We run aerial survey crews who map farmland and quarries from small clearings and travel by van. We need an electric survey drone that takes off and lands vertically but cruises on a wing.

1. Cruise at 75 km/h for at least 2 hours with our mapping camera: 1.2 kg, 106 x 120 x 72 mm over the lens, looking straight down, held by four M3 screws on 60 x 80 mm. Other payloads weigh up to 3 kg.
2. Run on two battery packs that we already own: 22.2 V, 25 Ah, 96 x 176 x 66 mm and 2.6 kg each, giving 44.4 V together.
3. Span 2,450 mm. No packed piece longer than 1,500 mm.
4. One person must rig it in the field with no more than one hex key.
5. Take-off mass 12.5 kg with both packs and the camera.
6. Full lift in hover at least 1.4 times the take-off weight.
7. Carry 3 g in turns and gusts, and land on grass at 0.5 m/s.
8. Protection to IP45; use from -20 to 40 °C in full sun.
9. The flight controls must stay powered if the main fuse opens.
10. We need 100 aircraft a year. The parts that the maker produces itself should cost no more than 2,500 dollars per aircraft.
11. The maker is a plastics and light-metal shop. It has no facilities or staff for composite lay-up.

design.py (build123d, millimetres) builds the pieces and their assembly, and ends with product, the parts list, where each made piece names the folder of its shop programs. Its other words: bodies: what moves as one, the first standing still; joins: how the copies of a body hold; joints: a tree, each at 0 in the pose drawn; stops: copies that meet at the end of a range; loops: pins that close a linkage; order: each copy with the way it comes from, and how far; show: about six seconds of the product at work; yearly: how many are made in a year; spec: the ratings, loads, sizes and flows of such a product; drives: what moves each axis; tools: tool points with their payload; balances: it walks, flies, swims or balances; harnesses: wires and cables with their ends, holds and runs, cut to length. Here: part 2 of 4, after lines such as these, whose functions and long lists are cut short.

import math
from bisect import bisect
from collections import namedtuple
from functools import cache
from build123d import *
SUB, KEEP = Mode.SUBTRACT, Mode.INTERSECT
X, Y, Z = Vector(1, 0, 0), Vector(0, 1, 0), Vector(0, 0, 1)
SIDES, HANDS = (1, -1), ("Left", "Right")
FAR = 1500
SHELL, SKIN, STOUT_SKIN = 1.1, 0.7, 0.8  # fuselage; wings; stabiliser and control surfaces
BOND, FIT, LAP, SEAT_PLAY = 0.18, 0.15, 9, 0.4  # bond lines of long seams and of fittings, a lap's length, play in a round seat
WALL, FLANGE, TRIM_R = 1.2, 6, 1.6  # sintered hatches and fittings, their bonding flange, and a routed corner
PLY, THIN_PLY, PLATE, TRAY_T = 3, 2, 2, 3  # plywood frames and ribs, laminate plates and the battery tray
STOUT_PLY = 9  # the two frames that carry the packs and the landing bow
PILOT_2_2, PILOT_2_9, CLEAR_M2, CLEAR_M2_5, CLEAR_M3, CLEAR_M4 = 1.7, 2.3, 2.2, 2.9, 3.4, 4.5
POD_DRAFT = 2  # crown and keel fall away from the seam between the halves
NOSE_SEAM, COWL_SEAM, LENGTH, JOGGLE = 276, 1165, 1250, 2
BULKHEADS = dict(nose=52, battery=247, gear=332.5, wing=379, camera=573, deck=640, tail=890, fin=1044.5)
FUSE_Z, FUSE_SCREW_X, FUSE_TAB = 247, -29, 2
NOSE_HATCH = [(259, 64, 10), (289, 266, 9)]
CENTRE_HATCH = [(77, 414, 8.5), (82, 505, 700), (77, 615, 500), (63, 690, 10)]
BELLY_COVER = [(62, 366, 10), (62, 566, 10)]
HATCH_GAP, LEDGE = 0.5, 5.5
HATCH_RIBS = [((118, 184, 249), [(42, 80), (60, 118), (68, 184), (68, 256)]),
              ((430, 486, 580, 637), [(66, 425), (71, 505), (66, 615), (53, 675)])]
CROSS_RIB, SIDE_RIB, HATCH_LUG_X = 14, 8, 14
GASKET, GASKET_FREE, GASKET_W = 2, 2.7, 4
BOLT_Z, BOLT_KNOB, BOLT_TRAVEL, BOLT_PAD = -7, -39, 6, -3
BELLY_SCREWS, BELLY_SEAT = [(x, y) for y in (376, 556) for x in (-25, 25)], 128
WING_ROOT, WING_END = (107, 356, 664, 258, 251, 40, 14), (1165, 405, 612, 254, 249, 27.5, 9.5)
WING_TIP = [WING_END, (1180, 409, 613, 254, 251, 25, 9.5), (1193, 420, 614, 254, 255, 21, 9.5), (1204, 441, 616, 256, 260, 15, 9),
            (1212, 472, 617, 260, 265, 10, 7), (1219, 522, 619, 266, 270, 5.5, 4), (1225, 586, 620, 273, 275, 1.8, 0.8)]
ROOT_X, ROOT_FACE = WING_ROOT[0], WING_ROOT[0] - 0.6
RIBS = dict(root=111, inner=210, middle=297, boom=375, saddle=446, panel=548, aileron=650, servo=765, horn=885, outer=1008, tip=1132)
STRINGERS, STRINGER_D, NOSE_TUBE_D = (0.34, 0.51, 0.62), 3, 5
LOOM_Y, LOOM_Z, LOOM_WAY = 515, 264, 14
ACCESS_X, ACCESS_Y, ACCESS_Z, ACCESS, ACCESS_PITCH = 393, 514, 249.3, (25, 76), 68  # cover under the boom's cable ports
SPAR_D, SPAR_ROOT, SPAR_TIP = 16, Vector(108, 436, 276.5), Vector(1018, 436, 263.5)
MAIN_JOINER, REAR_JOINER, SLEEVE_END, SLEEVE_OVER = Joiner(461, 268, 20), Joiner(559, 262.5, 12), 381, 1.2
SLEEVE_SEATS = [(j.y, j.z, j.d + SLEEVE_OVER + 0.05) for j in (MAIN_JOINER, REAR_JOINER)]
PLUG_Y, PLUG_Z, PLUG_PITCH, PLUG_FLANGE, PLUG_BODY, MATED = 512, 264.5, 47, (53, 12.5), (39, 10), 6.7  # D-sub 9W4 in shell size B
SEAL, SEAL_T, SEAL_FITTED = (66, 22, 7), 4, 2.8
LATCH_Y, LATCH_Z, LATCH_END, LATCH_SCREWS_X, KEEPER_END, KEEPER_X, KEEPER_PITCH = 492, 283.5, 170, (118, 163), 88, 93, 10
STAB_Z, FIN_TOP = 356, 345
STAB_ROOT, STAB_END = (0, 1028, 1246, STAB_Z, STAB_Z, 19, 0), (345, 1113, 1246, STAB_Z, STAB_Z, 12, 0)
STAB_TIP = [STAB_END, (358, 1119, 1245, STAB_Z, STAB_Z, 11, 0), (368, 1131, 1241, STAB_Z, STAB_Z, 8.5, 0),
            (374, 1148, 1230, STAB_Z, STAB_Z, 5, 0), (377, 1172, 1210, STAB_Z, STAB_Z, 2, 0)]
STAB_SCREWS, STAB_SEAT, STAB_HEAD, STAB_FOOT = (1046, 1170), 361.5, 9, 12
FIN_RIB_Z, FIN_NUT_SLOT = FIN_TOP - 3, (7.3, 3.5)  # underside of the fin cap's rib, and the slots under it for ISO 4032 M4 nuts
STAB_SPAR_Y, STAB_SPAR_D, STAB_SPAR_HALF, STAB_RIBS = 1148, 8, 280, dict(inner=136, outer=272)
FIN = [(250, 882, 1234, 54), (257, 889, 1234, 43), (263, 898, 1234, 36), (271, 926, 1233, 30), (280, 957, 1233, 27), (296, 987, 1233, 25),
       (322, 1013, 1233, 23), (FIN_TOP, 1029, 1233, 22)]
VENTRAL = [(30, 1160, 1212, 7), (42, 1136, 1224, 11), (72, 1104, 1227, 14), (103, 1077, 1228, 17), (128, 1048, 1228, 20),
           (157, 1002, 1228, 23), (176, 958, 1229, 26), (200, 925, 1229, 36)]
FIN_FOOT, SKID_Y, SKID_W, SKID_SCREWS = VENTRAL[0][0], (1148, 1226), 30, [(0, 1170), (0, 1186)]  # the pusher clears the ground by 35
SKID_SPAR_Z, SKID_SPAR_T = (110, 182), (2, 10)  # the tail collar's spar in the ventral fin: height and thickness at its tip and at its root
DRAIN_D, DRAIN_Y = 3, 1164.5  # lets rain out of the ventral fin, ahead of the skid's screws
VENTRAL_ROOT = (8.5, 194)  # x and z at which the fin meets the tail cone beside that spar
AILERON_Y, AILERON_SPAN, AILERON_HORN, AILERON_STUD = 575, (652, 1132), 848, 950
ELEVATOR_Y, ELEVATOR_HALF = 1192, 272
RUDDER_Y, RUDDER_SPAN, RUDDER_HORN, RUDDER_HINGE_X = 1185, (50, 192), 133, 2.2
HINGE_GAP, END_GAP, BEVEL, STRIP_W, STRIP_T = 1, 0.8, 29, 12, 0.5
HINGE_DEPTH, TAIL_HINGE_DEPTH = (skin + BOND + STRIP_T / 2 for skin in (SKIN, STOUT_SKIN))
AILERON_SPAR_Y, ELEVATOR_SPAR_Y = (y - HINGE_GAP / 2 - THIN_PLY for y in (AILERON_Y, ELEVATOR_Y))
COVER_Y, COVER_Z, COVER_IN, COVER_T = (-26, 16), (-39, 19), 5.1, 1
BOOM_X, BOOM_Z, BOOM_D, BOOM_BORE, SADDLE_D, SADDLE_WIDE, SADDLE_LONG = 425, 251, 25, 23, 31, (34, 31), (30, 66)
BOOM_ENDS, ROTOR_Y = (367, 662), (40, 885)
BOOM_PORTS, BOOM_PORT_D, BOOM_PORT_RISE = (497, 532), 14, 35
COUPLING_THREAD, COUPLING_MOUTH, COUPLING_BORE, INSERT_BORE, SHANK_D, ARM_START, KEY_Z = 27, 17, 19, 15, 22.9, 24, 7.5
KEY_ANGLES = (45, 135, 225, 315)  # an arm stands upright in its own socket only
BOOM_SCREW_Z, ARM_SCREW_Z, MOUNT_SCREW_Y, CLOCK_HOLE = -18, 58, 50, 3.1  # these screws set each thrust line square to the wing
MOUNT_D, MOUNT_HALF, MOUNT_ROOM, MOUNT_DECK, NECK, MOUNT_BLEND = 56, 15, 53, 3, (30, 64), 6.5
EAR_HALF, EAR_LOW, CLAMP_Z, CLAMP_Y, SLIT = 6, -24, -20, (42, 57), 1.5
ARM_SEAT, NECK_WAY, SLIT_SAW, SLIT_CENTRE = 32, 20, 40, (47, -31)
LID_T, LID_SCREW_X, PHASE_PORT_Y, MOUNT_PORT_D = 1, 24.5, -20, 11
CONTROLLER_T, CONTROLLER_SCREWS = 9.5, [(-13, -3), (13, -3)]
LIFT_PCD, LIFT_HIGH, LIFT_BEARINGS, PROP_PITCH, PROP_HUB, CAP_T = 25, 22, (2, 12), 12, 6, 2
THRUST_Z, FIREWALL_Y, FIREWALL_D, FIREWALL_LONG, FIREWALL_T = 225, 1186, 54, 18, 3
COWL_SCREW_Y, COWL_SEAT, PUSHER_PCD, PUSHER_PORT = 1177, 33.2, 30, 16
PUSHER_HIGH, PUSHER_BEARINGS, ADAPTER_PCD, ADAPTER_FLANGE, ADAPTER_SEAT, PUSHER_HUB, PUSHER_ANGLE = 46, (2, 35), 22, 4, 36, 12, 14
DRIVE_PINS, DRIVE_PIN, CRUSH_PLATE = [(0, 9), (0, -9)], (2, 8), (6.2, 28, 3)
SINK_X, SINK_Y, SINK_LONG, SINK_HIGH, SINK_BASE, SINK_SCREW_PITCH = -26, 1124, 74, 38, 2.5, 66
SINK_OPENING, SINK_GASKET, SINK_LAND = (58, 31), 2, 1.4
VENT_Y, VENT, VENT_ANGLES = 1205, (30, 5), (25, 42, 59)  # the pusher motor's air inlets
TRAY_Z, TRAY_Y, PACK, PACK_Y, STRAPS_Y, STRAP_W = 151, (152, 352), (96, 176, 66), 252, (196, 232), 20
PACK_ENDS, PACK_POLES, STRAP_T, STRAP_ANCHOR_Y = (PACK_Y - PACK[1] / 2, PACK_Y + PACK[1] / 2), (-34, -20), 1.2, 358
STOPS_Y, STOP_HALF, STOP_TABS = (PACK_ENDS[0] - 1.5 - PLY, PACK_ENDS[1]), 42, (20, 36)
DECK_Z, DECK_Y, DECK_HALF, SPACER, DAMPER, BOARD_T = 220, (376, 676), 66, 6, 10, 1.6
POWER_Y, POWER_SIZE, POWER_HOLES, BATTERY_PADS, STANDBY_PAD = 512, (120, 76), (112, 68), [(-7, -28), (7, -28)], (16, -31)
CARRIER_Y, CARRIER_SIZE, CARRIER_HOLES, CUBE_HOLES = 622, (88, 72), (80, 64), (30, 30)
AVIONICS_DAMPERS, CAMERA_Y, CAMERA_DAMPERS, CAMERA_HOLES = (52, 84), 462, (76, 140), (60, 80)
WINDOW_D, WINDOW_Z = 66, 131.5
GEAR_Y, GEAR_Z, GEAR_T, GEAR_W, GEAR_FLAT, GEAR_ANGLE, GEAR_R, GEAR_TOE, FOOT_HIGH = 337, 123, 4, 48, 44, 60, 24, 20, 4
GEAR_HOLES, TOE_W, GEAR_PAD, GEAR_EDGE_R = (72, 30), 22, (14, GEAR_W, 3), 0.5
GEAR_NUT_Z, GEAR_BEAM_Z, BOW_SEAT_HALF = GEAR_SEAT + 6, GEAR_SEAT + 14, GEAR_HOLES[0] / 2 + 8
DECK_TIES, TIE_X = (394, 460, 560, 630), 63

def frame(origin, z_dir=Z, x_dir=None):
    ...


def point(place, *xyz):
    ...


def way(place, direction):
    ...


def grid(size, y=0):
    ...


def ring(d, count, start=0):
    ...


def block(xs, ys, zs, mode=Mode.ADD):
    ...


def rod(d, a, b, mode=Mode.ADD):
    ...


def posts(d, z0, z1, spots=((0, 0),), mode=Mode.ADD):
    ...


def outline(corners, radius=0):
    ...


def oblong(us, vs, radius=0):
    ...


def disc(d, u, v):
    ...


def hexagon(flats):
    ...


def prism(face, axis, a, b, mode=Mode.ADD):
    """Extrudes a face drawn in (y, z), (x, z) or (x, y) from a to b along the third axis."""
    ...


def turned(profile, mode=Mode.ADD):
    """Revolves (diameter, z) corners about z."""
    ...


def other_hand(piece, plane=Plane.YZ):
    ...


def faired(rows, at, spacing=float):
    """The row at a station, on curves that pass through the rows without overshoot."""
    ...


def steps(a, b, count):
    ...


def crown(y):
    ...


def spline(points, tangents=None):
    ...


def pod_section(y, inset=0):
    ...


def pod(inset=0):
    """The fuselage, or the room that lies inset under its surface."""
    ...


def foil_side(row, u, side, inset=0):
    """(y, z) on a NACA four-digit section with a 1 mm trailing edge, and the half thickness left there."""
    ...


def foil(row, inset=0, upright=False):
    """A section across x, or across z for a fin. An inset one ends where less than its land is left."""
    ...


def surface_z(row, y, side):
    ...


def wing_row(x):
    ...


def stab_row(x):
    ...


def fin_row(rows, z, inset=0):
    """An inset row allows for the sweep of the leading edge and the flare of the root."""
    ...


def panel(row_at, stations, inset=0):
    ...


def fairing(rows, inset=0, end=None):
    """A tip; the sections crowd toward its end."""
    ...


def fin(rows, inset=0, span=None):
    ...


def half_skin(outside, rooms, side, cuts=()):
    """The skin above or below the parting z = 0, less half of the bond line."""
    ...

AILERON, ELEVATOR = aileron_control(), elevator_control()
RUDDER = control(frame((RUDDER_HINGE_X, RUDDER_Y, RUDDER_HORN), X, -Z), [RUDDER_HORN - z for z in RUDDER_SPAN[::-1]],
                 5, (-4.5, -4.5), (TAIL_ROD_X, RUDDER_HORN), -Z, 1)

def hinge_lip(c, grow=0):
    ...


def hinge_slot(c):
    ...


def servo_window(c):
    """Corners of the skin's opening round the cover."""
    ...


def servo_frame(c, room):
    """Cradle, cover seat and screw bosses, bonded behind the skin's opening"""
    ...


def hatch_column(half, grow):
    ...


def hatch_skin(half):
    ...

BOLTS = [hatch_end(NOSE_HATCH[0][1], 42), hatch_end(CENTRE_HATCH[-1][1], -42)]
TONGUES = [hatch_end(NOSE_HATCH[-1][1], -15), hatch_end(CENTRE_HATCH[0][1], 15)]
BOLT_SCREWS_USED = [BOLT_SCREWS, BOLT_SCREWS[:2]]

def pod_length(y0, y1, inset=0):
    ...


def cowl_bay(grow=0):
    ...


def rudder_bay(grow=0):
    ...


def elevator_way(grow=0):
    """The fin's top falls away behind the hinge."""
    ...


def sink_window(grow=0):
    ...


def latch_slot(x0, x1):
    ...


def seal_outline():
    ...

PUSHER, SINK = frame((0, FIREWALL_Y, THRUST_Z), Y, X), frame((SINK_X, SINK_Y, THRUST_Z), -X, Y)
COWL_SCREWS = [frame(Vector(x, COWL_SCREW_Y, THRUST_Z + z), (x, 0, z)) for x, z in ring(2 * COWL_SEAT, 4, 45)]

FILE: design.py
def make_tail_collar():
    """Bonded into the tail cone, it takes the firewall, the cowl and the heat sink. Its spar is bonded between
    the skins of the ventral fin, and carries the skid's load past their root"""
    (tip, root), (thin, thick), top = SKID_SPAR_Z, SKID_SPAR_T, THRUST_Z - FIREWALL_BORE / 2
    side = outline([(COWL_SEAM, tip), (COWL_SEAM, top), (COWL_SEAM - thick, top), (COWL_SEAM - thick, root), (COWL_SEAM - thin, tip)])
    with BuildPart() as spar:
        add([pod(SHELL + BOND), fin(VENTRAL, SHELL + BOND)])
        prism(side, "x", -22, 22, KEEP)
        for s in SIDES:  # reliefs for the formed corner of the skin
            prism(disc(4, s * VENTRAL_ROOT[0], VENTRAL_ROOT[1]), "y", COWL_SEAM - thick, COWL_SEAM, SUB)
    with BuildPart() as room:
        pod_length(SINK_Y - SINK_LONG, COWL_SEAM - 3, SHELL + FIT + WALL)
        block((-50, 50), (SINK_Y - SINK_LONG, COWL_SEAM - 12), (150, 300))
        prism(sink_window(3), "x", -60, SINK_X + 7.5, SUB)
    with BuildPart() as collar:
        pod_length(SINK_Y - SINK_LONG + 1, COWL_SEAM, SHELL + FIT)
        with BuildPart():
            pod_length(COWL_SEAM, FIREWALL_Y - 2, WALL + 0.2)
        add(room.part, mode=SUB)
        with BuildPart(mode=SUB):  # clears the roots of both fins
            block((-15, 15), (0, COWL_SEAM + 1), (0, FAR))
            block((-15, 15), (COWL_SEAM - 3, FAR), (THRUST_Z - 28.5, THRUST_Z + 28.5), SUB)
        add(spar.part)
        with BuildPart(mode=SUB):
            with Locations(PUSHER):
                posts(FIREWALL_D + SEAT_PLAY, -FIREWALL_LONG, 0)
                posts(FIREWALL_D - 6, -FIREWALL_LONG - 7, 0)
            with Locations(*COWL_SCREWS):
                posts(CLEAR_M3, -8, 0)
            with Locations(SINK):  # the sink is screwed down on two lands, which set its gasket's squeeze
                block((-SINK_LONG / 2 - 0.4, SINK_LONG / 2 + 0.4), (-SINK_HIGH / 2 - 0.3, SINK_HIGH / 2 + 0.3), (-SINK_LAND, 24))
                posts(4.8, -SINK_LAND, 0, ring(SINK_SCREW_PITCH, 2), SUB)
                Box(*SINK_OPENING, 16)
                posts(PILOT_2_9, -8, 1, ring(SINK_SCREW_PITCH, 2))
    return collar.part


def make_fin_cap():
    """Cradle for the stabiliser, with the fin's rear spar and the rib that closes the fin over the cowl.
    The stabiliser's screws draw two captive nuts up against it"""
    rear, screws, (flats, high) = STAB_SCREWS[1], [(0, y) for y in STAB_SCREWS], FIN_NUT_SLOT
    with BuildPart() as cradle:
        extrude(Pos(Z=BOND) * Face(foil(fin_row(FIN, FIN_TOP), upright=True)), STAB_Z - FIN_TOP - 2, dir=Z)
        extrude(Face(foil(fin_row(FIN, FIN_TOP - 1), 2 * SHELL, upright=True)), 2, dir=Z)
        block((-20, 20), (ELEVATOR_Y - 4, FAR), (330, 370), SUB)
        add(panel(stab_row, (-20, 0, 20)), mode=SUB)
    with BuildPart() as cap:
        block((-20, 20), (1000, LENGTH), (FIN_RIB_Z, FIN_TOP + 1))
        prism(elevator_way(3), "x", -20, 20)
        prism(cowl_bay(2), "x", -20, 20)
        block((-20, 20), (0, rear), (0, FIN_TOP - 20), SUB)
        block((-20, 20), (rear - 1, rear + 1), (THRUST_Z, FIN_TOP))
        posts(11, FIN_TOP - 13, FIN_TOP, screws)
        add(fin(FIN, SHELL + BOND), mode=KEEP)
        for face in (elevator_way(), cowl_bay()):
            prism(face, "x", -20, 20, SUB)
        add(cradle.part)
        block((-20, 20), (0, FIN[-1][1] + 5), (0, FIN_TOP + BOND), SUB)
        posts(CLEAR_M4, FIN_TOP - 11, STAB_Z, screws, SUB)
        for y, s in zip(STAB_SCREWS, SIDES):
            prism(Pos(0, y) * Rot(Z=90) * hexagon(flats), "z", FIN_RIB_Z - high, FIN_RIB_Z, SUB)
            block((-flats / 2, flats / 2), (y, y + s * flats), (FIN_RIB_Z - high, FIN_RIB_Z), SUB)
    return cap.part


def make_rudder_post():
    """Spar of the ventral fin, with the slot for the hinge tape and the foot that takes the skid"""
    front, rear = SKID_SCREWS[0][1] - 5, SKID_SCREWS[1][1] + 5
    with BuildPart() as post:
        for face in (rudder_bay(1.5), cowl_bay(2)):
            prism(face, "x", -20, 20)
        block((-20, 20), (0, COWL_SEAM + 5), (0, FAR), SUB)
        add(hinge_lip(RUDDER))
        block((-20, 20), (front, LENGTH), (FIN_FOOT - 1, FIN_FOOT + 3))
        block((-20, 20), (front, rear), (FIN_FOOT, RUDDER_SPAN[0] - 1))
        add(fin(VENTRAL, SHELL + BOND), mode=KEEP)
        for face in (rudder_bay(), cowl_bay()):
            prism(face, "x", -20, 20, SUB)
        add(hinge_slot(RUDDER), mode=SUB)
        posts(PILOT_2_9, FIN_FOOT, FIN_FOOT + 12, SKID_SCREWS, SUB)
        posts(DRAIN_D, FIN_FOOT, RUDDER_SPAN[0], [(0, DRAIN_Y)], SUB)
    return post.part


def make_elevator_servo_frame():
    return servo_frame(ELEVATOR, fin(FIN, SHELL + FIT))


def make_rudder_servo_frame():
    return servo_frame(RUDDER, fin(VENTRAL, SHELL + FIT))


def make_tail_skid():
    """Renewable shoe with a broad sole for turf; its cheeks take the fin's foot"""
    (toe, heel), (_, front), (_, rear) = SKID_Y, *SKID_SCREWS
    with BuildPart() as cheeks:
        prism(outline([(-4.5, FIN_FOOT - 5), (4.5, FIN_FOOT - 5), (7.2, FIN_FOOT + 7), (-7.2, FIN_FOOT + 7)]), "y", front - 6, rear + 14)
        add(fin(VENTRAL, -BOND, (FIN_FOOT, FIN_FOOT + 8)), mode=SUB)
    with BuildPart() as skid:
        prism(outline([(toe, 5), (toe + 12, 0), (heel - 6, 0), (heel, 2), (heel, 4.5), (heel - 6, 2.5), (toe + 12, 2.5), (toe, 7.5)]),
              "x", -SKID_W / 2, SKID_W / 2)
        prism(oblong((-SKID_W / 2, SKID_W / 2), SKID_Y, 10), "z", 0, 10, KEEP)
        prism(outline([(front - 9, 2), (heel - 8, 2), (rear + 14, FIN_FOOT), (front - 6, FIN_FOOT)]), "x", -4.5, 4.5)
        add(cheeks.part)
        rod(14, (-6, rear + 13, 12), (6, rear + 13, 12), SUB)
        posts(3.2, 0, FIN_FOOT, SKID_SCREWS, SUB)
        posts(6.2, 0, FIN_FOOT - 3, SKID_SCREWS, SUB)
        rod(DRAIN_D, (0, DRAIN_Y, FIN_FOOT + 1), (0, DRAIN_Y - 5, FIN_FOOT - 14), SUB)
    return skid.part


def make_cowl():
    with BuildPart() as cowl:
        prism(cowl_bay(-0.5), "x", -50, 50)
        add(pod(), mode=KEEP)
        with Locations(*COWL_SCREWS):
            posts(8, -3, 0)
        add(pod(WALL), mode=SUB)
        with Locations(*COWL_SCREWS):
            posts(CLEAR_M3, -6, 3, mode=SUB)
            posts(6.5, 0, 3, mode=SUB)
        with BuildSketch(*[Plane((0, VENT_Y, THRUST_Z), Y, (-Z).rotate(Axis.Y, angle)) for angle in VENT_ANGLES]):
            SlotOverall(*VENT)
        extrude(amount=40, mode=SUB)
    return cowl.part


def hatch(half, k):
    under = -2 * WALL - GASKET - 0.05 - 12 * math.tan(math.radians(POD_DRAFT))
    with BuildPart() as tongue:  # lies flat under the ledge
        prism(outline([(-17, -0.6), (-6.5, -0.6), (-6.5, under), (-2.5, under), (-1.5, under - 0.7), (-1.5, under - 2), (-10, under - 2)]), "x", -12, 12)
    with BuildPart() as pad:
        with Locations(BOLTS[k]):
            block((-7.5, 7.5), (-50, -8), (BOLT_PAD, 4))
        add(pod(WALL / 2), mode=KEEP)
    stations, side = HATCH_RIBS[k]
    edge, inward = BOLTS[k].position.Y, SIDES[k]
    sill = crown(edge + inward * (LEDGE + 0.25))
    with BuildPart() as ribs:
        for y in stations:
            with BuildPart():
                block((-80, 80), (y, y + WALL), (250, 330))
                extrude(Face(pod_section(y, CROSS_RIB)), WALL, dir=Y, mode=SUB)
        prism(outline([(s * (x - WALL / 2), y) for s in SIDES for x, y in side[::s]]), "z", 250, 330, KEEP)
        with BuildPart():
            for s in SIDES:
                prism(outline([(s * x, y) for x, y in side] + [(s * (x - WALL), y) for x, y in side[::-1]]), "z", 250, 330)
            add(pod(SIDE_RIB), mode=SUB)
        for s in SIDES:  # tapered lugs lead the hatch into its recess
            prism(outline([(sill.Y + inward * y, sill.Z + z) for y, z in ((0, 6), (0, -4), (2.5, -9), (6, -9), (14, 0), (14, 6))]),
                  "x", s * HATCH_LUG_X, s * (HATCH_LUG_X + 2))
        add(pod(WALL / 2), mode=KEEP)
    with BuildPart() as lid:
        hatch_skin(half)
        add([TONGUES[k] * tongue.part, pad.part, ribs.part])
        with Locations(BOLTS[k]):
            block((-1.6, 1.6), (BOLT_KNOB - BOLT_TRAVEL - 2, BOLT_KNOB + 2), (-5, 5), SUB)
            posts(CLEAR_M2 + 0.2, -5, 5, BOLT_SCREWS_USED[k], SUB)
            posts(4.6, -0.4, 5, BOLT_SCREWS_USED[k], SUB)
    return lid.part


def make_nose_hatch():
    return hatch(NOSE_HATCH, 0)


def make_centre_hatch():
    return hatch(CENTRE_HATCH, 1)


def make_belly_cover():
    """Exchangeable payload cover with the camera's window"""
    with BuildPart() as cover:
        hatch_skin(BELLY_COVER)
        posts(7, BELLY_SEAT, BELLY_SEAT + 4, BELLY_SCREWS)
        posts(WINDOW_D + 5, BELLY_SEAT, WINDOW_Z + 1, [(0, CAMERA_Y)])
        posts(WINDOW_D - 8, 120, 140, [(0, CAMERA_Y)], SUB)
        posts(WINDOW_D + 2, WINDOW_Z, 140, [(0, CAMERA_Y)], SUB)
        posts(CLEAR_M2 + 0.3, 120, 140, BELLY_SCREWS, SUB)
    return cover.part


def gasket(half):
    """Foam tape on a hatch's ledge, which the hatch squeezes"""
    with BuildPart() as tape:
        add(hatch_column(half, -1))
        add(hatch_column(half, -1 - GASKET_W), mode=SUB)
        add(pod(WALL + GASKET - GASKET_FREE), mode=KEEP)
        add(pod(WALL + GASKET), mode=SUB)
    return tape.part


def pod_face(y, inset):
    return Plane.XZ.to_local_coords(Pos(0, -y, 0) * Face(pod_section(y, inset)))


def bulkhead(name, top, windows, *arms, thick=PLY):
    """A plywood frame cut to the narrower of its two stations"""
    y = BULKHEADS[name] + thick * (BULKHEADS[name] > CAMERA_Y)
    with BuildPart() as plate:
        with BuildSketch():
            add([pod_face(y, SHELL + BOND), *arms])
            add(oblong((-120, 120), (top, 400)), mode=SUB)
            add(windows, mode=SUB)
        extrude(amount=thick, dir=Z)
    return plate.part


def make_nose_bulkhead():
    return bulkhead("nose", 262, [oblong((-28, 28), (208, 233), 10), disc(CLEAR_M3, FUSE_SCREW_X, FUSE_Z)])


def make_battery_bulkhead():
    bilge = oblong((-FAR, FAR), (0, TRAY_Z + 14)) - pod_face(BULKHEADS["battery"], SHELL + SEAT_PLAY)  # a thicker bed of adhesive
    return bulkhead("battery", 255, [oblong((-66, 66), (TRAY_Z + 14, 290), 10), oblong((-56.2, 56.2), (TRAY_Z, 230)), bilge], thick=STOUT_PLY)


def make_gear_bulkhead():
    over_seat = oblong([s * (BOW_SEAT_HALF + FLANGE + FIT) for s in SIDES], (0, GEAR_BEAM_Z + FIT))
    return bulkhead("gear", 215, [oblong((-80, 80), (TRAY_Z, 300), 24), over_seat], thick=STOUT_PLY)


def make_wing_bulkhead():
    return bulkhead("wing", 330, [oblong((-80, 80), (DECK_Z, 301), 26), oblong((-DECK_HALF - FIT, DECK_HALF + FIT), (DECK_Z, DECK_Z + 10)),
                                  oblong((-80, 80), (100, DECK_Z - 12), 20), oblong((-FAR, FAR), (0, 166))])


def make_camera_bulkhead():
    return bulkhead("camera", DECK_Z, [oblong((-77, 77), (143, DECK_Z - 11), 32)])


def make_deck_bulkhead():
    return bulkhead("deck", DECK_Z, [oblong((s * 5, s * 60), (154, DECK_Z - 12), 18) for s in SIDES]
                    + [oblong((x - 5, x + 5), (DECK_Z - 3, 230), 2) for x, _ in grid(AVIONICS_DAMPERS)[:2]])


def make_tail_bulkhead():
    return bulkhead("tail", 330, [oblong((-30, 30), (190, 248), 18)])


def make_fin_bulkhead():
    """An arch over the tail's leads, which goes on up as the fin's front spar"""
    stations = (BULKHEADS["fin"], BULKHEADS["fin"] + PLY)
    flank = [(min(surface_z(fin_row(FIN, z, SHELL), y, 1) for y in stations) - SHELL - FIT, z) for z in steps(FIN[0][0], FIN_TOP - 13 - FIT, 22)]
    reliefs = [disc(5, s * flank[1][0], flank[1][1]) for s in SIDES]
    return bulkhead("fin", FIN_TOP, [oblong((-24, 24), (100, 245), 16), oblong((-FAR, FAR), (0, 198)), *reliefs],
                    outline(flank + [(-x, z) for x, z in flank[::-1]]))


def make_battery_tray():
    with BuildPart() as tray:
        with BuildSketch():
            half = [(46, TRAY_Y[0]), (56, TRAY_Y[0] + 26), (56, TRAY_Y[1])]
            add(outline(half + [(-x, y) for x, y in half[::-1]], 5))
            with Locations(*[(s * (PACK[0] / 2 + 0.75), y) for s in SIDES for y in STRAPS_Y]):
                SlotOverall(STRAP_W + 5, 3.5, rotation=90, mode=SUB)
            with Locations((0, PACK_ENDS[0] - 1.75)):
                SlotOverall(STRAP_W + 5, 3.5, mode=SUB)
            with Locations(*[(s * sum(STOP_TABS) / 2, y + PLY / 2) for s in SIDES for y in STOPS_Y]):
                SlotCenterToCenter(STOP_TABS[1] - STOP_TABS[0], PLY + 0.3, mode=SUB)
            with Locations((0, 210), (0, 294)):
                RectangleRounded(60, 60, 12, mode=SUB)
        extrude(amount=TRAY_T)
    return tray.part


def pack_stop(high, openings=()):
    """A plate tabbed into the tray, drawn in (x, z) from the tray's top"""
    with BuildPart() as stop:
        with BuildSketch():
            add(oblong((-STOP_HALF, STOP_HALF), (0, high), 3))
            add([oblong([s * x for x in STOP_TABS], (-TRAY_T, 1)) for s in SIDES])
            for opening in openings:
                add(opening, mode=SUB)
        extrude(amount=PLY)
    return stop.part


def make_front_stop():
    return pack_stop(14)


def make_rear_stop():
    """Both packs are pushed home against it, which sets the balance; the deck backs it"""
    return pack_stop(PACK[2] + 36, [oblong((-14, 14), (PACK[2] - 2, FAR), 4), oblong((-24, 24), (14, PACK[2] - 16), 10)])


def make_deck():
    with BuildPart() as deck:
        with BuildSketch():
            add(oblong((-DECK_HALF, DECK_HALF), DECK_Y, 8))
            add(oblong((-STOP_TABS[1], STOP_TABS[1]), (STOPS_Y[1] + PLY, DECK_Y[0] + 1)))
            with Locations((0, STRAP_ANCHOR_Y + 1.75)):
                SlotOverall(STRAP_W + 5, 3.5, mode=SUB)
            with Locations(*grid(POWER_HOLES, POWER_Y), *grid(AVIONICS_DAMPERS, CARRIER_Y), *grid(CAMERA_DAMPERS, CAMERA_Y)):
                Circle(CLEAR_M3 / 2, mode=SUB)
            with Locations((0, 432), (0, POWER_Y), (0, CARRIER_Y - 10)):
                RectangleRounded(56, 44, 12, mode=SUB)
            with Locations(*[(s * (TIE_X - 5), y) for s in SIDES for y in DECK_TIES]):
                SlotOverall(9, 3, rotation=90, mode=SUB)
        extrude(amount=PLY)
    return deck.part


def damped_plate(size, holes, window):
    with BuildPart() as plate:
        with BuildSketch():
            RectangleRounded(*size, 6)
            RectangleRounded(*window, 10, mode=SUB)
            with Locations(*holes):
                Circle(CLEAR_M3 / 2, mode=SUB)
        extrude(amount=PLATE)
    return plate.part


def make_avionics_plate():
    return damped_plate((92, 96), grid(CARRIER_HOLES) + grid(AVIONICS_DAMPERS), (56, 52))


def make_camera_plate():
    return damped_plate((90, 152), grid(CAMERA_HOLES) + grid(CAMERA_DAMPERS), (40, 110))


def bare_board(size, holes, *others):
    with BuildPart() as board:
        with BuildSketch():
            RectangleRounded(*size, 3)
            for d, spots in ((3.2, grid(holes)), *others):
                with Locations(*spots):
                    Circle(d / 2, mode=SUB)
        extrude(amount=BOARD_T)
    return board.part


def make_power_board():
    return bare_board(POWER_SIZE, POWER_HOLES, (4.4, BATTERY_PADS), (1.6, [STANDBY_PAD]))


def make_carrier_board():
    return bare_board(CARRIER_SIZE, CARRIER_HOLES, (2.7, grid(CUBE_HOLES)))


GEAR_LEG = (GEAR_Z - GEAR_T - FOOT_HIGH - (2 * GEAR_R + GEAR_T) * (1 - math.cos(math.radians(GEAR_ANGLE)))) / math.sin(math.radians(GEAR_ANGLE))
FOOT_X = GEAR_FLAT + (2 * GEAR_R + GEAR_T) * math.sin(math.radians(GEAR_ANGLE)) + GEAR_LEG * math.cos(math.radians(GEAR_ANGLE)) + GEAR_TOE / 2


def make_landing_bow():
    """Two tapered legs in one leaf. It rocks on two rubber pads, so that its middle springs too"""
    with BuildLine():
        flat = Line((0, GEAR_T / 2), (GEAR_FLAT, GEAR_T / 2))
        knee = JernArc(flat @ 1, flat % 1, GEAR_R + GEAR_T / 2, -GEAR_ANGLE)
        leg = PolarLine(knee @ 1, GEAR_LEG, -GEAR_ANGLE)
        ankle = JernArc(leg @ 1, leg % 1, GEAR_R + GEAR_T / 2, GEAR_ANGLE)
        toe = PolarLine(ankle @ 1, GEAR_TOE, 0)
    upper, lower = Plane.XZ * Wire([flat, knee]), Plane.XZ * Wire([ankle, toe])

    def section(path, at, width):
        return Plane(path @ at, Y, path % at) * oblong((-width / 2, width / 2), (-GEAR_T / 2, GEAR_T / 2), GEAR_EDGE_R)

    with BuildPart() as bow:
        sweep(section(upper, 0, GEAR_W), upper)
        loft([section(upper, 1, GEAR_W), section(lower, 0, TOE_W)], ruled=True)
        sweep(section(lower, 0, TOE_W), lower)
        mirror(about=Plane.YZ)
        posts(CLEAR_M4, -1, GEAR_T + 1, grid(GEAR_HOLES), SUB)
    return bow.part


def make_bow_pad():
    with BuildPart() as pad:
        with BuildSketch():
            RectangleRounded(*GEAR_PAD[:2], 2)
            with GridLocations(0, GEAR_HOLES[1], 1, 2):
                Circle(CLEAR_M4 / 2, mode=SUB)
        extrude(amount=GEAR_PAD[2])
    return pad.part


# ---------------------------------------------------------------- wings and stabiliser

def wing_parting():
    """The plane through the trailing edge and the root's nose, in which the moulds of the left wing meet."""
    root, end = (Vector(row[0], row[2], row[4] + FIT) for row in (WING_ROOT, WING_END))
    up = (end - root).cross(root - Vector(ROOT_X, WING_ROOT[1], WING_ROOT[3] + 1)).normalized()
    return frame(root, up, Y.cross(up))


WING = wing_parting()


def on_wing(face, z):
    """An outline in plan at a height, in the frame of the wing's parting."""
    middle = face.center()
    seen = point(WING.inverse(), middle.X, middle.Y, z)
    return Pos(seen.X - middle.X, seen.Y - middle.Y) * face


def boom_fairing(inset=0):
    """The skins swell round the boom; they are widest at their parting."""
    sections = []
    for y, wide in zip((BOOM_ENDS[0] - 5 - inset, BOOM_ENDS[1] + 5 + inset), SADDLE_WIDE):
        waist = BOOM_Z - point(WING.inverse(), BOOM_X, y, BOOM_Z).Z
        highs = [BOOM_Z + side * (SADDLE_D / 2 - inset) - waist for side in SIDES]
        sections.append(Wire([spline([Vector(BOOM_X + (wide / 2 - inset) * math.cos(t), y, waist + high * math.sin(t)) for t in steps(0, math.pi, 9)],
                                     [Z * (sign * high * math.pi / 8) for sign in SIDES]) for high in highs]))
    return Solid.make_loft(sections, ruled=True)


@cache
def wing_room():
    return panel(wing_row, (ROOT_X, WING_END[0]), SKIN + FIT)


@cache
def wing(inset=0, past=0):
    with BuildPart() as body:
        add(WING.inverse() * panel(wing_row, (ROOT_X - past, WING_END[0] - FIT + past), inset))
        add(WING.inverse() * boom_fairing(inset))
    return body.part


CLOCK_SPOTS = [(BOOM_X, y - s * BOOM_SCREW_Z) for y, s in zip(BOOM_ENDS, SIDES)]


def wing_cuts(side):
    """The openings of the upper (1) or lower (-1) skin."""
    hinge_z = surface_z(wing_row(AILERON_HORN), AILERON_Y, side)
    cuts = [(on_wing(oblong(AILERON_SPAN, (AILERON_Y - HINGE_GAP / 2, 650), TRIM_R), hinge_z), 0)]
    cuts += [(on_wing(oblong((BOOM_X - 22, BOOM_X + 22), (y + s * SEAT_PLAY, y - s * 10), 3.3), BOOM_Z), 0) for y, s in zip(BOOM_ENDS, SIDES)]
    if side > 0:
        cuts += [(on_wing(latch_slot(ROOT_X - 6, LATCH_END), LATCH_Z + 4), 28)]
    else:
        window = [point(WING.inverse(), *corner) for corner in servo_window(AILERON)]
        cuts += [(on_wing(access_outline(0.3), ACCESS_Z), 0), (outline([(p.X, p.Y) for p in window], 3.3), 0)]
        cuts += [(on_wing(disc(4, *spot), BOOM_Z - SADDLE_D / 2), -12) for spot in CLOCK_SPOTS]
    return [(face, "z", floor, side * 40) for face, floor in cuts]


@cache
def make_left_upper_wing_skin():
    return half_skin(wing(), [wing(SKIN, 1)], 1, wing_cuts(1))


@cache
def make_left_lower_wing_skin():
    return half_skin(wing(), [wing(SKIN, 1)], -1, wing_cuts(-1))


def rib_window(x, y0, y1, margin=5):
    row = wing_row(x)
    low, high = max(surface_z(row, y, -1) for y in (y0, y1)) + margin, min(surface_z(row, y, 1) for y in (y0, y1)) - margin
    return oblong((y0, y1), (low, high), min(5, (high - low) / 2 - 0.5))


def spar_at(x):
    return SPAR_ROOT + (SPAR_TIP - SPAR_ROOT) * ((x - SPAR_ROOT.X) / (SPAR_TIP.X - SPAR_ROOT.X))


def stringer_at(x, u):
    return Vector(x, *foil_side(wing_row(x), u, 1, SKIN + 0.1 + STRINGER_D / 2)[:2])


def nose_tube_at(x):
    _, y, _, z, *_ = wing_row(x)
    return Vector(x, y, z) + Y.rotate(Axis.X, 12) * (SKIN + 0.1 + NOSE_TUBE_D / 2)


def rib_thickness(name):
    return PLY if RIBS[name] <= RIBS["saddle"] else THIN_PLY


def lead_window(name):
    return rib_window(RIBS[name] + THIN_PLY, 456, 522, 7.5)


ACCESS_SCREWS = [(ACCESS_X, ACCESS_Y + s * ACCESS_PITCH / 2) for s in SIDES]


def access_outline(grow):
    return Pos(ACCESS_X, ACCESS_Y) * oblong(*((-size / 2 - grow, size / 2 + grow) for size in ACCESS), 4 + grow)


def make_loom_cover():
    with BuildPart() as cover:
        with BuildSketch():
            RectangleRounded(*ACCESS, 4)
            with GridLocations(0, ACCESS_PITCH, 1, 2):
                Circle(1.2, mode=SUB)
        extrude(amount=COVER_T)
    return cover.part

@cache
def make_left_wing_tip():
    """Its plug is bonded between the skins."""
    seam = WING_END[0]
    with BuildPart() as tip:
        add(fairing(WING_TIP))
        extrude(Face(foil(WING_END, SKIN + BOND)), LAP, dir=-X)
        add(fairing(WING_TIP, WALL, 1208) & Pos(seam + WALL, 0, 0) * Solid.make_box(FAR, FAR, FAR), mode=SUB)
        extrude(Pos(X=2) * Face(foil(WING_END, SKIN + BOND + 1)), LAP + 3, dir=-X, mode=SUB)
    return tip.part


def saddle(end):
    """Seats the boom in the skins, and leads its load through a web into the ribs on both sides"""
    s, between = SIDES[end], (RIBS["boom"] + PLY + FIT, RIBS["saddle"] - FIT)
    mouth, heel = BOOM_ENDS[end], BOOM_ENDS[end] + s * SADDLE_LONG[end]
    with BuildPart() as relief:  # for the skins' folds along the fairing
        add(boom_fairing(-2))
        add(panel(wing_row, between, 2 * SKIN), mode=SUB)
    with BuildPart() as web:
        block(between, (heel - s * 3, heel - s), (230, 300))
        for x, k in zip(between, SIDES):
            block((x, x + k * 1.5), (heel - s * 12, heel + s * 8), (230, 300))
        add(wing_room(), mode=KEEP)
        add(relief.part, mode=SUB)
    with BuildPart() as seat:
        add(boom_fairing(SKIN + SEAT_PLAY))
        block((0, FAR), (mouth, mouth + s * 3), (0, FAR), KEEP)
        rod(BOOM_D + 2 * WALL, (BOOM_X, mouth, BOOM_Z), (BOOM_X, heel, BOOM_Z))
        add(web.part)
        rod(BOOM_D + SEAT_PLAY, (BOOM_X, 300, BOOM_Z), (BOOM_X, 700, BOOM_Z), SUB)
        posts(CLOCK_HOLE, 230, BOOM_Z, CLOCK_SPOTS, SUB)
    return seat.part


@cache
def make_left_front_saddle():
    return saddle(0)


@cache
def make_left_rear_saddle():
    return saddle(1)


@cache
def make_left_latch_tray():
    screws = [(x, LATCH_Y) for x in LATCH_SCREWS_X]
    with BuildPart() as tray:
        block((ROOT_X - 1, LATCH_END + 4), (LATCH_Y - 13, LATCH_Y + 13), (LATCH_Z - 1.5, 300))
        add(wing_room(), mode=KEEP)
        posts(6, LATCH_Z - 6.5, LATCH_Z, screws)
        prism(latch_slot(ROOT_X - 6, LATCH_END), "z", LATCH_Z, 300, SUB)
        posts(PILOT_2_2, LATCH_Z - 7, 300, screws, SUB)
    return tray.part


@cache
def make_left_loom_frame():
    with BuildPart() as rim:
        prism(access_outline(2.2), "z", 240, ACCESS_Z + COVER_T + 2)
        posts(5.6, 240, ACCESS_Z + 7, ACCESS_SCREWS)
        add(wing_room(), mode=KEEP)
        prism(access_outline(0.3), "z", 240, ACCESS_Z + COVER_T, SUB)
        prism(access_outline(0), "z", ACCESS_Z + COVER_T, ACCESS_Z + COVER_T + 2)
        prism(Pos(ACCESS_X, ACCESS_Y) * oblong((-10.5, 10.5), (-30, 30), 4), "z", 240, ACCESS_Z + 7, SUB)
        posts(PILOT_2_2, 240, ACCESS_Z + 8, ACCESS_SCREWS, SUB)
    return rim.part


@cache
def make_left_servo_frame():
    return servo_frame(AILERON, wing_room())


def make_right_upper_wing_skin():
    return other_hand(make_left_upper_wing_skin())


def make_right_lower_wing_skin():
    return other_hand(make_left_lower_wing_skin())


def make_right_wing_tip():
    return other_hand(make_left_wing_tip())


def make_right_front_saddle():
    return other_hand(make_left_front_saddle())


def make_right_rear_saddle():
    return other_hand(make_left_rear_saddle())


def make_right_latch_tray():
    return other_hand(make_left_latch_tray())


def make_right_loom_frame():
    return other_hand(make_left_loom_frame())


def make_right_servo_frame():
    return other_hand(make_left_servo_frame())


def rib_blank(row, inset, end):
    """Adds the section inside the skins, drawn in (y, z), as far aft as end."""
    add(Plane.YZ.to_local_coords(Pos(-row[0], 0, 0) * Face(foil(row, inset))))
    add(oblong((end, FAR), (0, 400)), mode=SUB)


def rib(name):
    """A plywood rib"""
    thick = rib_thickness(name)
    x, middle = RIBS[name] + thick, RIBS[name] + thick / 2
    row, nose_tube = wing_row(x), nose_tube_at(middle)
    with BuildPart() as plate:
        with BuildSketch():
            in_bay = AILERON_SPAN[0] < middle < AILERON_SPAN[1]
            rib_blank(row, SKIN + FIT, AILERON_SPAR_Y - 0.05 if in_bay else row[2] - 20)
            if in_bay:  # room for the hinge tape
                add(oblong((AILERON_Y - STRIP_W, FAR), (surface_z(row, AILERON_Y, 1) - HINGE_DEPTH - STRIP_T, FAR)), mode=SUB)
            for at in (stringer_at(middle, u) for u in STRINGERS):
                with Locations((at.Y, at.Z + 3)):
                    SlotCenterToCenter(6, STRINGER_D + 0.2, rotation=90, mode=SUB)
            add([disc(NOSE_TUBE_D + 0.3, nose_tube.Y, nose_tube.Z), oblong((0, nose_tube.Y), (0, FAR))], mode=SUB)
            if x < SPAR_TIP.X:
                add(disc(SPAR_D + 0.2, SPAR_ROOT.Y, spar_at(middle).Z), mode=SUB)
            if name not in ("boom", "saddle") and row[1] < 392:
                add(rib_window(x, row[1] + 16, 420), mode=SUB)
            if x < SLEEVE_END:
                add([disc(d, y, z) for y, z, d in SLEEVE_SEATS], mode=SUB)
            if name == "root":
                add(oblong((LATCH_Y - 13.3, LATCH_Y + 13.3), (LATCH_Z - 1.5 - FIT, FAR)), mode=SUB)
                with Locations((PLUG_Y, PLUG_Z)):
                    RectangleRounded(PLUG_BODY[0] + 0.8, PLUG_BODY[1] + 0.8, 2, mode=SUB)
                    with GridLocations(PLUG_PITCH, 0, 2, 1):
                        Circle(CLEAR_M3 / 2, mode=SUB)
            else:
                add(disc(LOOM_WAY, LOOM_Y, LOOM_Z) if thick == PLY else lead_window(name), mode=SUB)
        extrude(amount=thick, dir=Z)
    return plate.part


def make_root_rib():
    return rib("root")


def make_inner_rib():
    return rib("inner")


def make_middle_rib():
    return rib("middle")


def make_boom_rib():
    return rib("boom")


def make_saddle_rib():
    return rib("saddle")


def make_panel_rib():
    return rib("panel")


def make_aileron_rib():
    return rib("aileron")


def make_servo_rib():
    return rib("servo")


def make_horn_rib():
    return rib("horn")


def make_outer_rib():
    return rib("outer")


def make_tip_rib():
    return rib("tip")


def hinge_spar(c, row_at, skin, stations):
    """A plywood web that closes the bay ahead of a moving surface, under its hinge tape; drawn in (x, z)"""
    hinge, along = c.hinge.position, way(c.hinge, X)
    faces = (hinge.Y - HINGE_GAP / 2 - THIN_PLY, hinge.Y - HINGE_GAP / 2)
    top = [(x, hinge.Z + (x - hinge.X) * along.Z / along.X - STRIP_T / 2) for x in (stations[-1], stations[0])]
    with BuildPart() as web:
        prism(outline([(x, max(surface_z(row_at(x), y, -1) for y in faces) + skin + FIT) for x in stations] + top), "z", 0, THIN_PLY)
    return web.part


def make_aileron_spar():
    return hinge_spar(AILERON, wing_row, SKIN, steps(AILERON_SPAN[0] + FIT, AILERON_SPAN[1] - FIT, 3))


def make_elevator_spar():
    return hinge_spar(ELEVATOR, stab_row, STOUT_SKIN, steps(FIT - ELEVATOR_HALF, ELEVATOR_HALF - FIT, 9))


def make_connector_seal():
    """Foam frame round the root plug, squeezed against the shoulder's land by the latch"""
    with BuildPart() as seal:
        with BuildSketch():
            add(seal_outline())
            RectangleRounded(PLUG_FLANGE[0] + 1, PLUG_FLANGE[1] + 0.5, 1, mode=SUB)
        extrude(amount=SEAL_T)
    return seal.part


@cache
def stabiliser(inset=0):
    tip = fairing(STAB_TIP, inset, STAB_TIP[-1][0] - inset)
    with BuildPart() as body:
        add([panel(stab_row, (-STAB_END[0], 0, STAB_END[0]), inset), tip, tip.mirror(Plane.YZ)])
    return body.part.moved(Pos(Z=-STAB_Z))


def stabiliser_cuts(side):
    bay = oblong((-ELEVATOR_HALF, ELEVATOR_HALF), (ELEVATOR_Y - HINGE_GAP / 2, LENGTH + 5), TRIM_R)
    return [(face, "z", 0, side * 12) for face in (bay, *(disc(STAB_HEAD if side > 0 else STAB_FOOT, 0, y) for y in STAB_SCREWS))]


def make_upper_stabiliser_skin():
    return half_skin(stabiliser(), [stabiliser(STOUT_SKIN)], 1, stabiliser_cuts(1))


def make_lower_stabiliser_skin():
    return half_skin(stabiliser(), [stabiliser(STOUT_SKIN)], -1, stabiliser_cuts(-1))


def make_stabiliser_block():
    """Centre rib with the seats of both screws and of the spar"""
    screws = [(0, y) for y in STAB_SCREWS]
    with BuildPart() as land:
        block((-3, 3), (STAB_ROOT[1] + 2, STAB_ROOT[1] + LAP), (340, 370))
        add(panel(stab_row, (-20, 0, 20), STOUT_SKIN + BOND), mode=KEEP)
    with BuildPart() as centre:
        block((-1.5, 1.5), (STAB_ROOT[1] + 3, ELEVATOR_Y - STRIP_W), (340, 370))
        posts(14, 340, 370, screws)
        add(panel(stab_row, (-20, 0, 20), STOUT_SKIN + 2 * BOND), mode=KEEP)
        add(land.part)
        with BuildPart():  # its feet pass through the lower skin, and stand on the fin
            posts(STAB_FOOT - SEAT_PLAY, 340, STAB_Z, screws)
            add(panel(stab_row, (-20, 0, 20)), mode=KEEP)
        rod(STAB_SPAR_D + 3, (-7, STAB_SPAR_Y, STAB_Z), (7, STAB_SPAR_Y, STAB_Z))
        rod(STAB_SPAR_D + SEAT_PLAY, (-7, STAB_SPAR_Y, STAB_Z), (7, STAB_SPAR_Y, STAB_Z), SUB)
        posts(CLEAR_M4, 340, 370, screws, SUB)
        posts(STAB_HEAD, STAB_SEAT, 370, screws, SUB)
    return centre.part


def stabiliser_rib(name):
    row = stab_row(STAB_RIBS[name] + THIN_PLY)
    with BuildPart() as plate:
        with BuildSketch():
            rib_blank(row, STOUT_SKIN + BOND, row[1] + LAP)  # the nose sets the rib; behind it the bond line is twice as thick
            rib_blank(row, STOUT_SKIN + 2 * BOND, ELEVATOR_Y - STRIP_W if row[0] < ELEVATOR_HALF else row[2] - 16)
            add(disc(STAB_SPAR_D + 0.2, STAB_SPAR_Y, STAB_Z), mode=SUB)
        extrude(amount=THIN_PLY, dir=Z)
    return plate.part


def make_inner_stabiliser_rib():
    return stabiliser_rib("inner")


def make_outer_stabiliser_rib():
    return stabiliser_rib("outer")


# ---------------------------------------------------------------- booms and drives

def tube(d, bore, length, plug=0):
    with BuildPart() as stock:
        turned([(bore, 0), (d - 0.6, 0), (d, 0.3), (d, length - 0.3), (d - 0.6, length), (bore, length)])
        if plug:
            posts(bore, length - plug, length)
    return stock.part


PORTS = [frame((0, 0, y - BOOM_ENDS[0]), (-Y).rotate(Axis.Z, BOOM_PORT_RISE), Z) for y in BOOM_PORTS]
BOOM_SCREWS = (-BOOM_SCREW_Z, BOOM_ENDS[1] - BOOM_ENDS[0] + BOOM_SCREW_Z)


def make_boom_tube():
    with BuildPart() as boom:
        posts(BOOM_D, 0, BOOM_ENDS[1] - BOOM_ENDS[0])
        posts(BOOM_BORE, 0, FAR, mode=SUB)
        for port in PORTS:
            rod(BOOM_PORT_D, port.position, point(port, 0, 0, BOOM_D), SUB)
        for z in BOOM_SCREWS:
            rod(CLOCK_HOLE, (0, 0, z), (-BOOM_D, 0, z), SUB)
    return boom.part


def make_boom_grommet():
    with BuildPart() as grommet:  # it follows the tube's wall
        for d, outside, inside in ((BOOM_PORT_D, BOOM_D, BOOM_BORE), (BOOM_PORT_D + 3, BOOM_D + 2, BOOM_D), (BOOM_PORT_D + 2, BOOM_BORE, BOOM_BORE - 2)):
            with BuildPart():
                rod(outside, (-10, 0, 0), (10, 0, 0))
                rod(inside, (-10, 0, 0), (10, 0, 0), SUB)
                posts(d, 0, BOOM_D, mode=KEEP)
        posts(BOOM_PORT_D - 3, 0, BOOM_D, mode=SUB)
    return grommet.part


def arm_tube(length):
    """Bought cut to length, with its two locating holes drilled in one jig."""
    with BuildPart() as arm:
        add(tube(BOOM_D, BOOM_BORE, length))
        for z, side in ((ARM_SCREW_Z - ARM_START, X), (length + ARM_SEAT - MOUNT_SCREW_Y, -Y)):
            rod(CLOCK_HOLE, Z * z, Z * z + side * BOOM_D, SUB)
    return arm.part


# Counted from home, an arm's pilot enters at 24.5, its key at 11.5, the collar's thread at 7 and the contacts at 6
# Arm coupling, as (diameter, z) outward from the boom tube's end
SOCKET_OUTSIDE = [(SHANK_D - 1, -25), (SHANK_D, -24.5), (SHANK_D, 0), (29, 0), (29, 3), (25.4, 3), (25.4, 5),
                  (COUPLING_THREAD, 5), (COUPLING_THREAD, COUPLING_MOUTH - 0.8), (25.4, COUPLING_MOUTH)]
SOCKET_INSIDE = [(COUPLING_BORE + 1, COUPLING_MOUTH), (COUPLING_BORE, COUPLING_MOUTH - 0.5), (COUPLING_BORE, -8), (INSERT_BORE, -8), (INSERT_BORE, -25)]
PLUG_OUTSIDE = [(COUPLING_BORE - 1.05, -7.5), (COUPLING_BORE - 0.05, -7), (COUPLING_BORE - 0.05, COUPLING_MOUTH), (25.6, COUPLING_MOUTH),
                (25.6, 20), (SHANK_D, 20), (SHANK_D, 62.5), (SHANK_D - 1, 63)]
PLUG_WAY, KEY_D, KEY_LONG, KEY_FOOT, KEY_LEAD = 9.5, 4, 8, 4.8, 1
PLUG_INSIDE = [(20, 63), (20, 22), (PLUG_WAY, 19), (PLUG_WAY, 4.5), (INSERT_BORE, 3), (INSERT_BORE, -7.5)]
COLLAR_D, COLLAR_BAND = ((34, 31), (30, 30)), 14
COLLAR_Z, COLLAR_LIP, COLLAR_BORES, KEY_SLOT = (3.2, 32), (20, 23), (SHANK_D + 0.5, BOOM_D + 0.4), (KEY_D + 0.1, 11.8)
RING_Z, RING_SEAT = 4.2, (27.8, 10)  # an O-ring in the socket's thread relief brakes and seals the collar


def clocking_holes(z):
    """One tapped hole for each station's key angle."""
    for x, y in ring(BOOM_D, 4, KEY_ANGLES[0]):
        rod(3, (x / 2, y / 2, z), (x, y, z), SUB)


def make_boom_socket():
    with BuildPart() as socket:
        turned(SOCKET_OUTSIDE + SOCKET_INSIDE)
        block((0, 20), (-KEY_SLOT[0] / 2, KEY_SLOT[0] / 2), (COUPLING_MOUTH - KEY_SLOT[1], COUPLING_MOUTH), SUB)
        mouth = KEY_SLOT[0] / 2 + KEY_LEAD
        prism(outline([(-mouth, COUPLING_MOUTH), (mouth, COUPLING_MOUTH), (0, COUPLING_MOUTH - mouth)]), "x", 0, 20, SUB)
        clocking_holes(BOOM_SCREW_Z)
    return socket.part


def make_arm_plug():
    with BuildPart() as plug:
        turned(PLUG_OUTSIDE + PLUG_INSIDE)
        rod(KEY_D, (0, 0, KEY_Z), (15, 0, KEY_Z), SUB)
        clocking_holes(ARM_SCREW_Z)
    return plug.part


def collar(d, end):
    """Captive nut, M27 x 1, which tapers to its end; its lip lies between the plug's flange and the arm tube."""
    (z0, z1), (lip0, lip1), (lip, skirt), (seat, seat_end) = COLLAR_Z, COLLAR_LIP, COLLAR_BORES, RING_SEAT
    with BuildPart() as nut:
        turned([(seat + 0.5, z0), (d - 0.4, z0), (d, z0 + 0.2), (d, COLLAR_BAND), (end, z1 - 1), (end - 2, z1), (skirt, z1), (skirt, lip1),
                (lip, lip1), (lip, lip0), (COUPLING_THREAD + 0.2, lip0), (COUPLING_THREAD + 0.2, COUPLING_MOUTH),
                (COUPLING_THREAD, COUPLING_MOUTH), (COUPLING_THREAD, seat_end), (seat, seat_end), (seat, z0 + 0.5)])
    return nut.part


def make_front_collar():
    return collar(*COLLAR_D[0])


def make_rear_collar():
    return collar(*COLLAR_D[1])


def mount_plan():
    with BuildSketch() as plan:
        Circle(MOUNT_D / 2)
        add(oblong((-MOUNT_HALF, MOUNT_HALF), (0, NECK[0])))
        fillet([v for v in plan.vertices() if 10 < v.Y < NECK[0] - 1], MOUNT_BLEND)
    return plan.face()


def mount_pocket():
    with BuildSketch() as pocket:
        Circle(MOUNT_ROOM / 2)
        with PolarLocations(LID_SCREW_X, 2):
            Circle(3, mode=SUB)
        fillet(pocket.vertices(), MOUNT_BLEND)
    return pocket.face()


def mount_neck():
    with BuildSketch() as neck:
        Circle(MOUNT_HALF)
        add(oblong((-EAR_HALF, EAR_HALF), (EAR_LOW, 0)))
        fillet([v for v in neck.vertices() if EAR_LOW + 1 < v.Y < -5], MOUNT_BLEND)
    return neck.face()


def make_motor_mount():
    """Pod for the controller under the motor, with a slit clamp toward +y."""
    floor = MOUNT_HALF - MOUNT_DECK
    with BuildPart() as mount:
        prism(mount_plan(), "z", -MOUNT_HALF, MOUNT_HALF)
        prism(mount_neck(), "y", *NECK)
        prism(mount_pocket(), "z", -MOUNT_HALF, floor, SUB)
        rod(BOOM_D, (0, ARM_SEAT, 0), (0, NECK[1], 0), SUB)
        chamfer([e for e in mount.edges().filter_by(GeomType.CIRCLE) if abs(e.radius - BOOM_D / 2) < 0.01 and e.arc_center.Y > NECK[1] - 1], 0.5)
        rod(NECK_WAY, (0, 18, 0), (0, NECK[1], 0), SUB)
        rod(SLIT_SAW, (-SLIT / 2, *SLIT_CENTRE), (SLIT / 2, *SLIT_CENTRE), SUB)
        block((-SLIT / 2, SLIT / 2), (SLIT_CENTRE[0], NECK[1]), (EAR_LOW, SLIT_CENTRE[1] + SLIT_SAW / 2), SUB)
        for y in CLAMP_Y:
            rod(CLEAR_M3, (0, y, CLAMP_Z), (EAR_HALF, y, CLAMP_Z), SUB)
            rod(3, (0, y, CLAMP_Z), (-EAR_HALF, y, CLAMP_Z), SUB)
        rod(3, (0, MOUNT_SCREW_Y, 0), (MOUNT_HALF + 1, MOUNT_SCREW_Y, 0), SUB)
        posts(MOUNT_PORT_D, floor, MOUNT_HALF, [(0, 0), (0, PHASE_PORT_Y)], SUB)
        with Locations(*[frame((x, y, floor), -Z) for x, y in ring(LIFT_PCD, 4, 45)]):  # motor face: 4 x M3 on 25
            CounterSinkHole(CLEAR_M3 / 2, 3.36, MOUNT_DECK, 90)
        posts(2.5, floor, MOUNT_HALF, CONTROLLER_SCREWS, SUB)
        posts(2.5, -MOUNT_HALF, -MOUNT_HALF + 7, [(s * LID_SCREW_X, 0) for s in SIDES], SUB)
        posts(2.05, -MOUNT_HALF, -MOUNT_HALF + 9, [(s * LID_SCREW_X, 0) for s in SIDES], SUB)
    return mount.part


def make_mount_lid():
    with BuildPart() as lid:
        with BuildSketch():
            Circle(MOUNT_D / 2)
            with GridLocations(2 * LID_SCREW_X, 0, 2, 1):
                Circle(CLEAR_M2_5 / 2, mode=SUB)
            with GridLocations(3.5, 0, 9, 1):
                SlotOverall(28, 0.9, rotation=90, mode=SUB)
        extrude(amount=LID_T)
    return lid.part


def make_propeller_cap():
    with BuildPart() as cap:
        with BuildSketch():
            Circle(10.5)
            Circle(2.1, mode=SUB)
            with GridLocations(PROP_PITCH, 0, 2, 1):
                Circle(1.6, mode=SUB)
        extrude(amount=CAP_T)
    return cap.part


FIREWALL_BORE, PORT_D = 46, 12


def make_firewall():
    """A cup bonded into the tail's collar, against its shoulder; a key reaches the motor's screws through the heat sink's opening"""
    with BuildPart() as cup:
        turned([(PORT_D, 0), (FIREWALL_D, 0), (FIREWALL_D, 0.5 - FIREWALL_LONG), (FIREWALL_D - 1, -FIREWALL_LONG),
                (FIREWALL_BORE, -FIREWALL_LONG), (FIREWALL_BORE, -FIREWALL_T), (PORT_D, -FIREWALL_T)])
        posts(CLEAR_M4, -FIREWALL_T, 0, ring(PUSHER_PCD, 4, 45), SUB)  # motor face: 4 x M4 on 30
        posts(PORT_D, -FIREWALL_T, 0, [(PUSHER_PORT, 0)], SUB)
        for x, y in ring(FIREWALL_D + 2, 4, 45):
            rod(3, (0.7 * x, 0.7 * y, COWL_SCREW_Y - FIREWALL_Y), (x, y, COWL_SCREW_Y - FIREWALL_Y), SUB)
    return cup.part


ADAPTER_END, ADAPTER_THREAD = ADAPTER_SEAT + 24, 13
ADAPTER_INSIDE = [(0, ADAPTER_END), (0, 9.05), (5.8, 8), (5.8, 6.5), (6, 6.5), (6, 0)]
ADAPTER_D, ADAPTER_WAIST, HEAD_WAY = 30, 14, 5.8
ADAPTER_OUTSIDE = [(ADAPTER_D, 0), (ADAPTER_D, ADAPTER_FLANGE), (ADAPTER_WAIST, ADAPTER_FLANGE), (ADAPTER_WAIST, ADAPTER_SEAT - ADAPTER_FLANGE),
                   (ADAPTER_D, ADAPTER_SEAT - ADAPTER_FLANGE), (ADAPTER_D, ADAPTER_SEAT), (6, ADAPTER_SEAT), (6, ADAPTER_END - 0.7), (4.6, ADAPTER_END)]


def make_propeller_adapter():
    """Its drive flange backs the whole hub and carries two pins; its screws pass through that flange"""
    with BuildPart() as adapter:
        turned(ADAPTER_OUTSIDE + ADAPTER_INSIDE)
        posts(CLEAR_M3, 0, ADAPTER_FLANGE, ring(ADAPTER_PCD, 3), SUB)
        posts(HEAD_WAY, ADAPTER_SEAT - ADAPTER_FLANGE, ADAPTER_SEAT, ring(ADAPTER_PCD, 3), SUB)
        posts(DRIVE_PIN[0], ADAPTER_SEAT - ADAPTER_FLANGE, ADAPTER_SEAT, DRIVE_PINS, SUB)
    return adapter.part


def make_propeller_washer():
    return washer(*CRUSH_PLATE)


SINK_FINS, SINK_FIN_T = [(4.5, 7.5), (9, 7), (13.5, 6.3), (18.25, 5)], 1.5  # offset from the middle, height


def sink_profile():
    half = [(u + k * SINK_FIN_T / 2, v) for u, high in SINK_FINS for k, v in ((-1, SINK_BASE), (-1, high), (1, high), (1, SINK_BASE))]
    half[-1] = (SINK_HIGH / 2, 0)
    return half + [(-u, v) for u, v in half[::-1]]


def make_heat_sink():
    with BuildPart() as sink:
        prism(outline(sink_profile()), "x", -SINK_LONG / 2, SINK_LONG / 2)
        posts(3.2, 0, SINK_BASE, [(k * SINK_SCREW_PITCH / 2, 0) for k in SIDES], SUB)
    return sink.part


def make_sink_gasket():
    with BuildPart() as seal:
        with BuildSketch():
            RectangleRounded(SINK_LONG, SINK_HIGH, 1)
            RectangleRounded(*SINK_OPENING, 1, mode=SUB)
            with GridLocations(SINK_SCREW_PITCH, 0, 2, 1):
                Circle(2.5, mode=SUB)
        extrude(amount=SINK_GASKET)
    return seal.part


# ---------------------------------------------------------------- bought units

def propeller(rows, hub_d, hub_high, bore, bolts, bolt_d):
    """Two blades that pull toward +z when they turn anticlockwise."""
    sections = []
    for r in [*steps(rows[0][0], rows[-2][0], 14), rows[-1][0]]:
        _, chord, thick, angle = faired(rows, r)
        section = foil((r, -0.45 * chord, 0.55 * chord, 0, 0, thick, chord * angle / 600)).mirror(Plane.XZ)
        sections.append(Pos(Z=hub_high / 2 + angle / 12) * section.rotate(Axis.X, angle))
    blade = Solid.make_loft(sections)
    with BuildPart() as prop:
        posts(hub_d, 0, hub_high)
        add([blade, blade.rotate(Axis.Z, 180)])
        posts(bore, 0, hub_high, mode=SUB)
        posts(bolt_d, 0, hub_high, bolts, SUB)
    return prop.part


def make_lift_stator():
    """Base, bearing tube and 18 wound teeth"""
    with BuildPart() as stator:
        turned([(19, 0), (54, 0), (54, 3.5), (21, 3.5), (21, 7), (28, 7), (28, 14), (19, 14), (19, 17), (14.99, 17), (14.99, 12), (13.4, 12),
                (13.4, 7), (14.99, 7), (14.99, 2), (19, 2)])
        block((-13, 13), (-6, 6), (0, 2), SUB)
        with Locations((0, 0, 10.5)):
            with PolarLocations(18, 18):
                Box(9, 4.4, 10)
            with PolarLocations(23.2, 18):
                Box(1.6, 6.6, 7)
        posts(3, 0, 4, ring(LIFT_PCD, 4, 45), SUB)
    return stator.part


def make_lift_rotor():
    """Magnet bell with its shaft and the propeller face: 2 x M3, 12 apart, on a 4 mm pilot."""
    with BuildPart() as rotor:
        turned([(0, 0.3), (6, 0.3), (6, 1.2), (5, 1.2), (5, 1.95), (6, 1.95), (6, 17), (8, 17), (8, 17.5), (20, 17.5), (20, 18), (53, 18),
                (53, 4.2), (56, 4.2), (56, 18.5), (53, 20), (22, 20), (22, LIFT_HIGH), (3.95, LIFT_HIGH), (3.95, 30), (0, 30)])
        with Locations((0, 0, 10.5)), PolarLocations(25.7, 24):
            Box(2.2, 5, 8)
        posts(12, 17, 21, ring(37, 6, 30), SUB)
        posts(3, 17.5, LIFT_HIGH, ring(PROP_PITCH, 2), SUB)
    return rotor.part
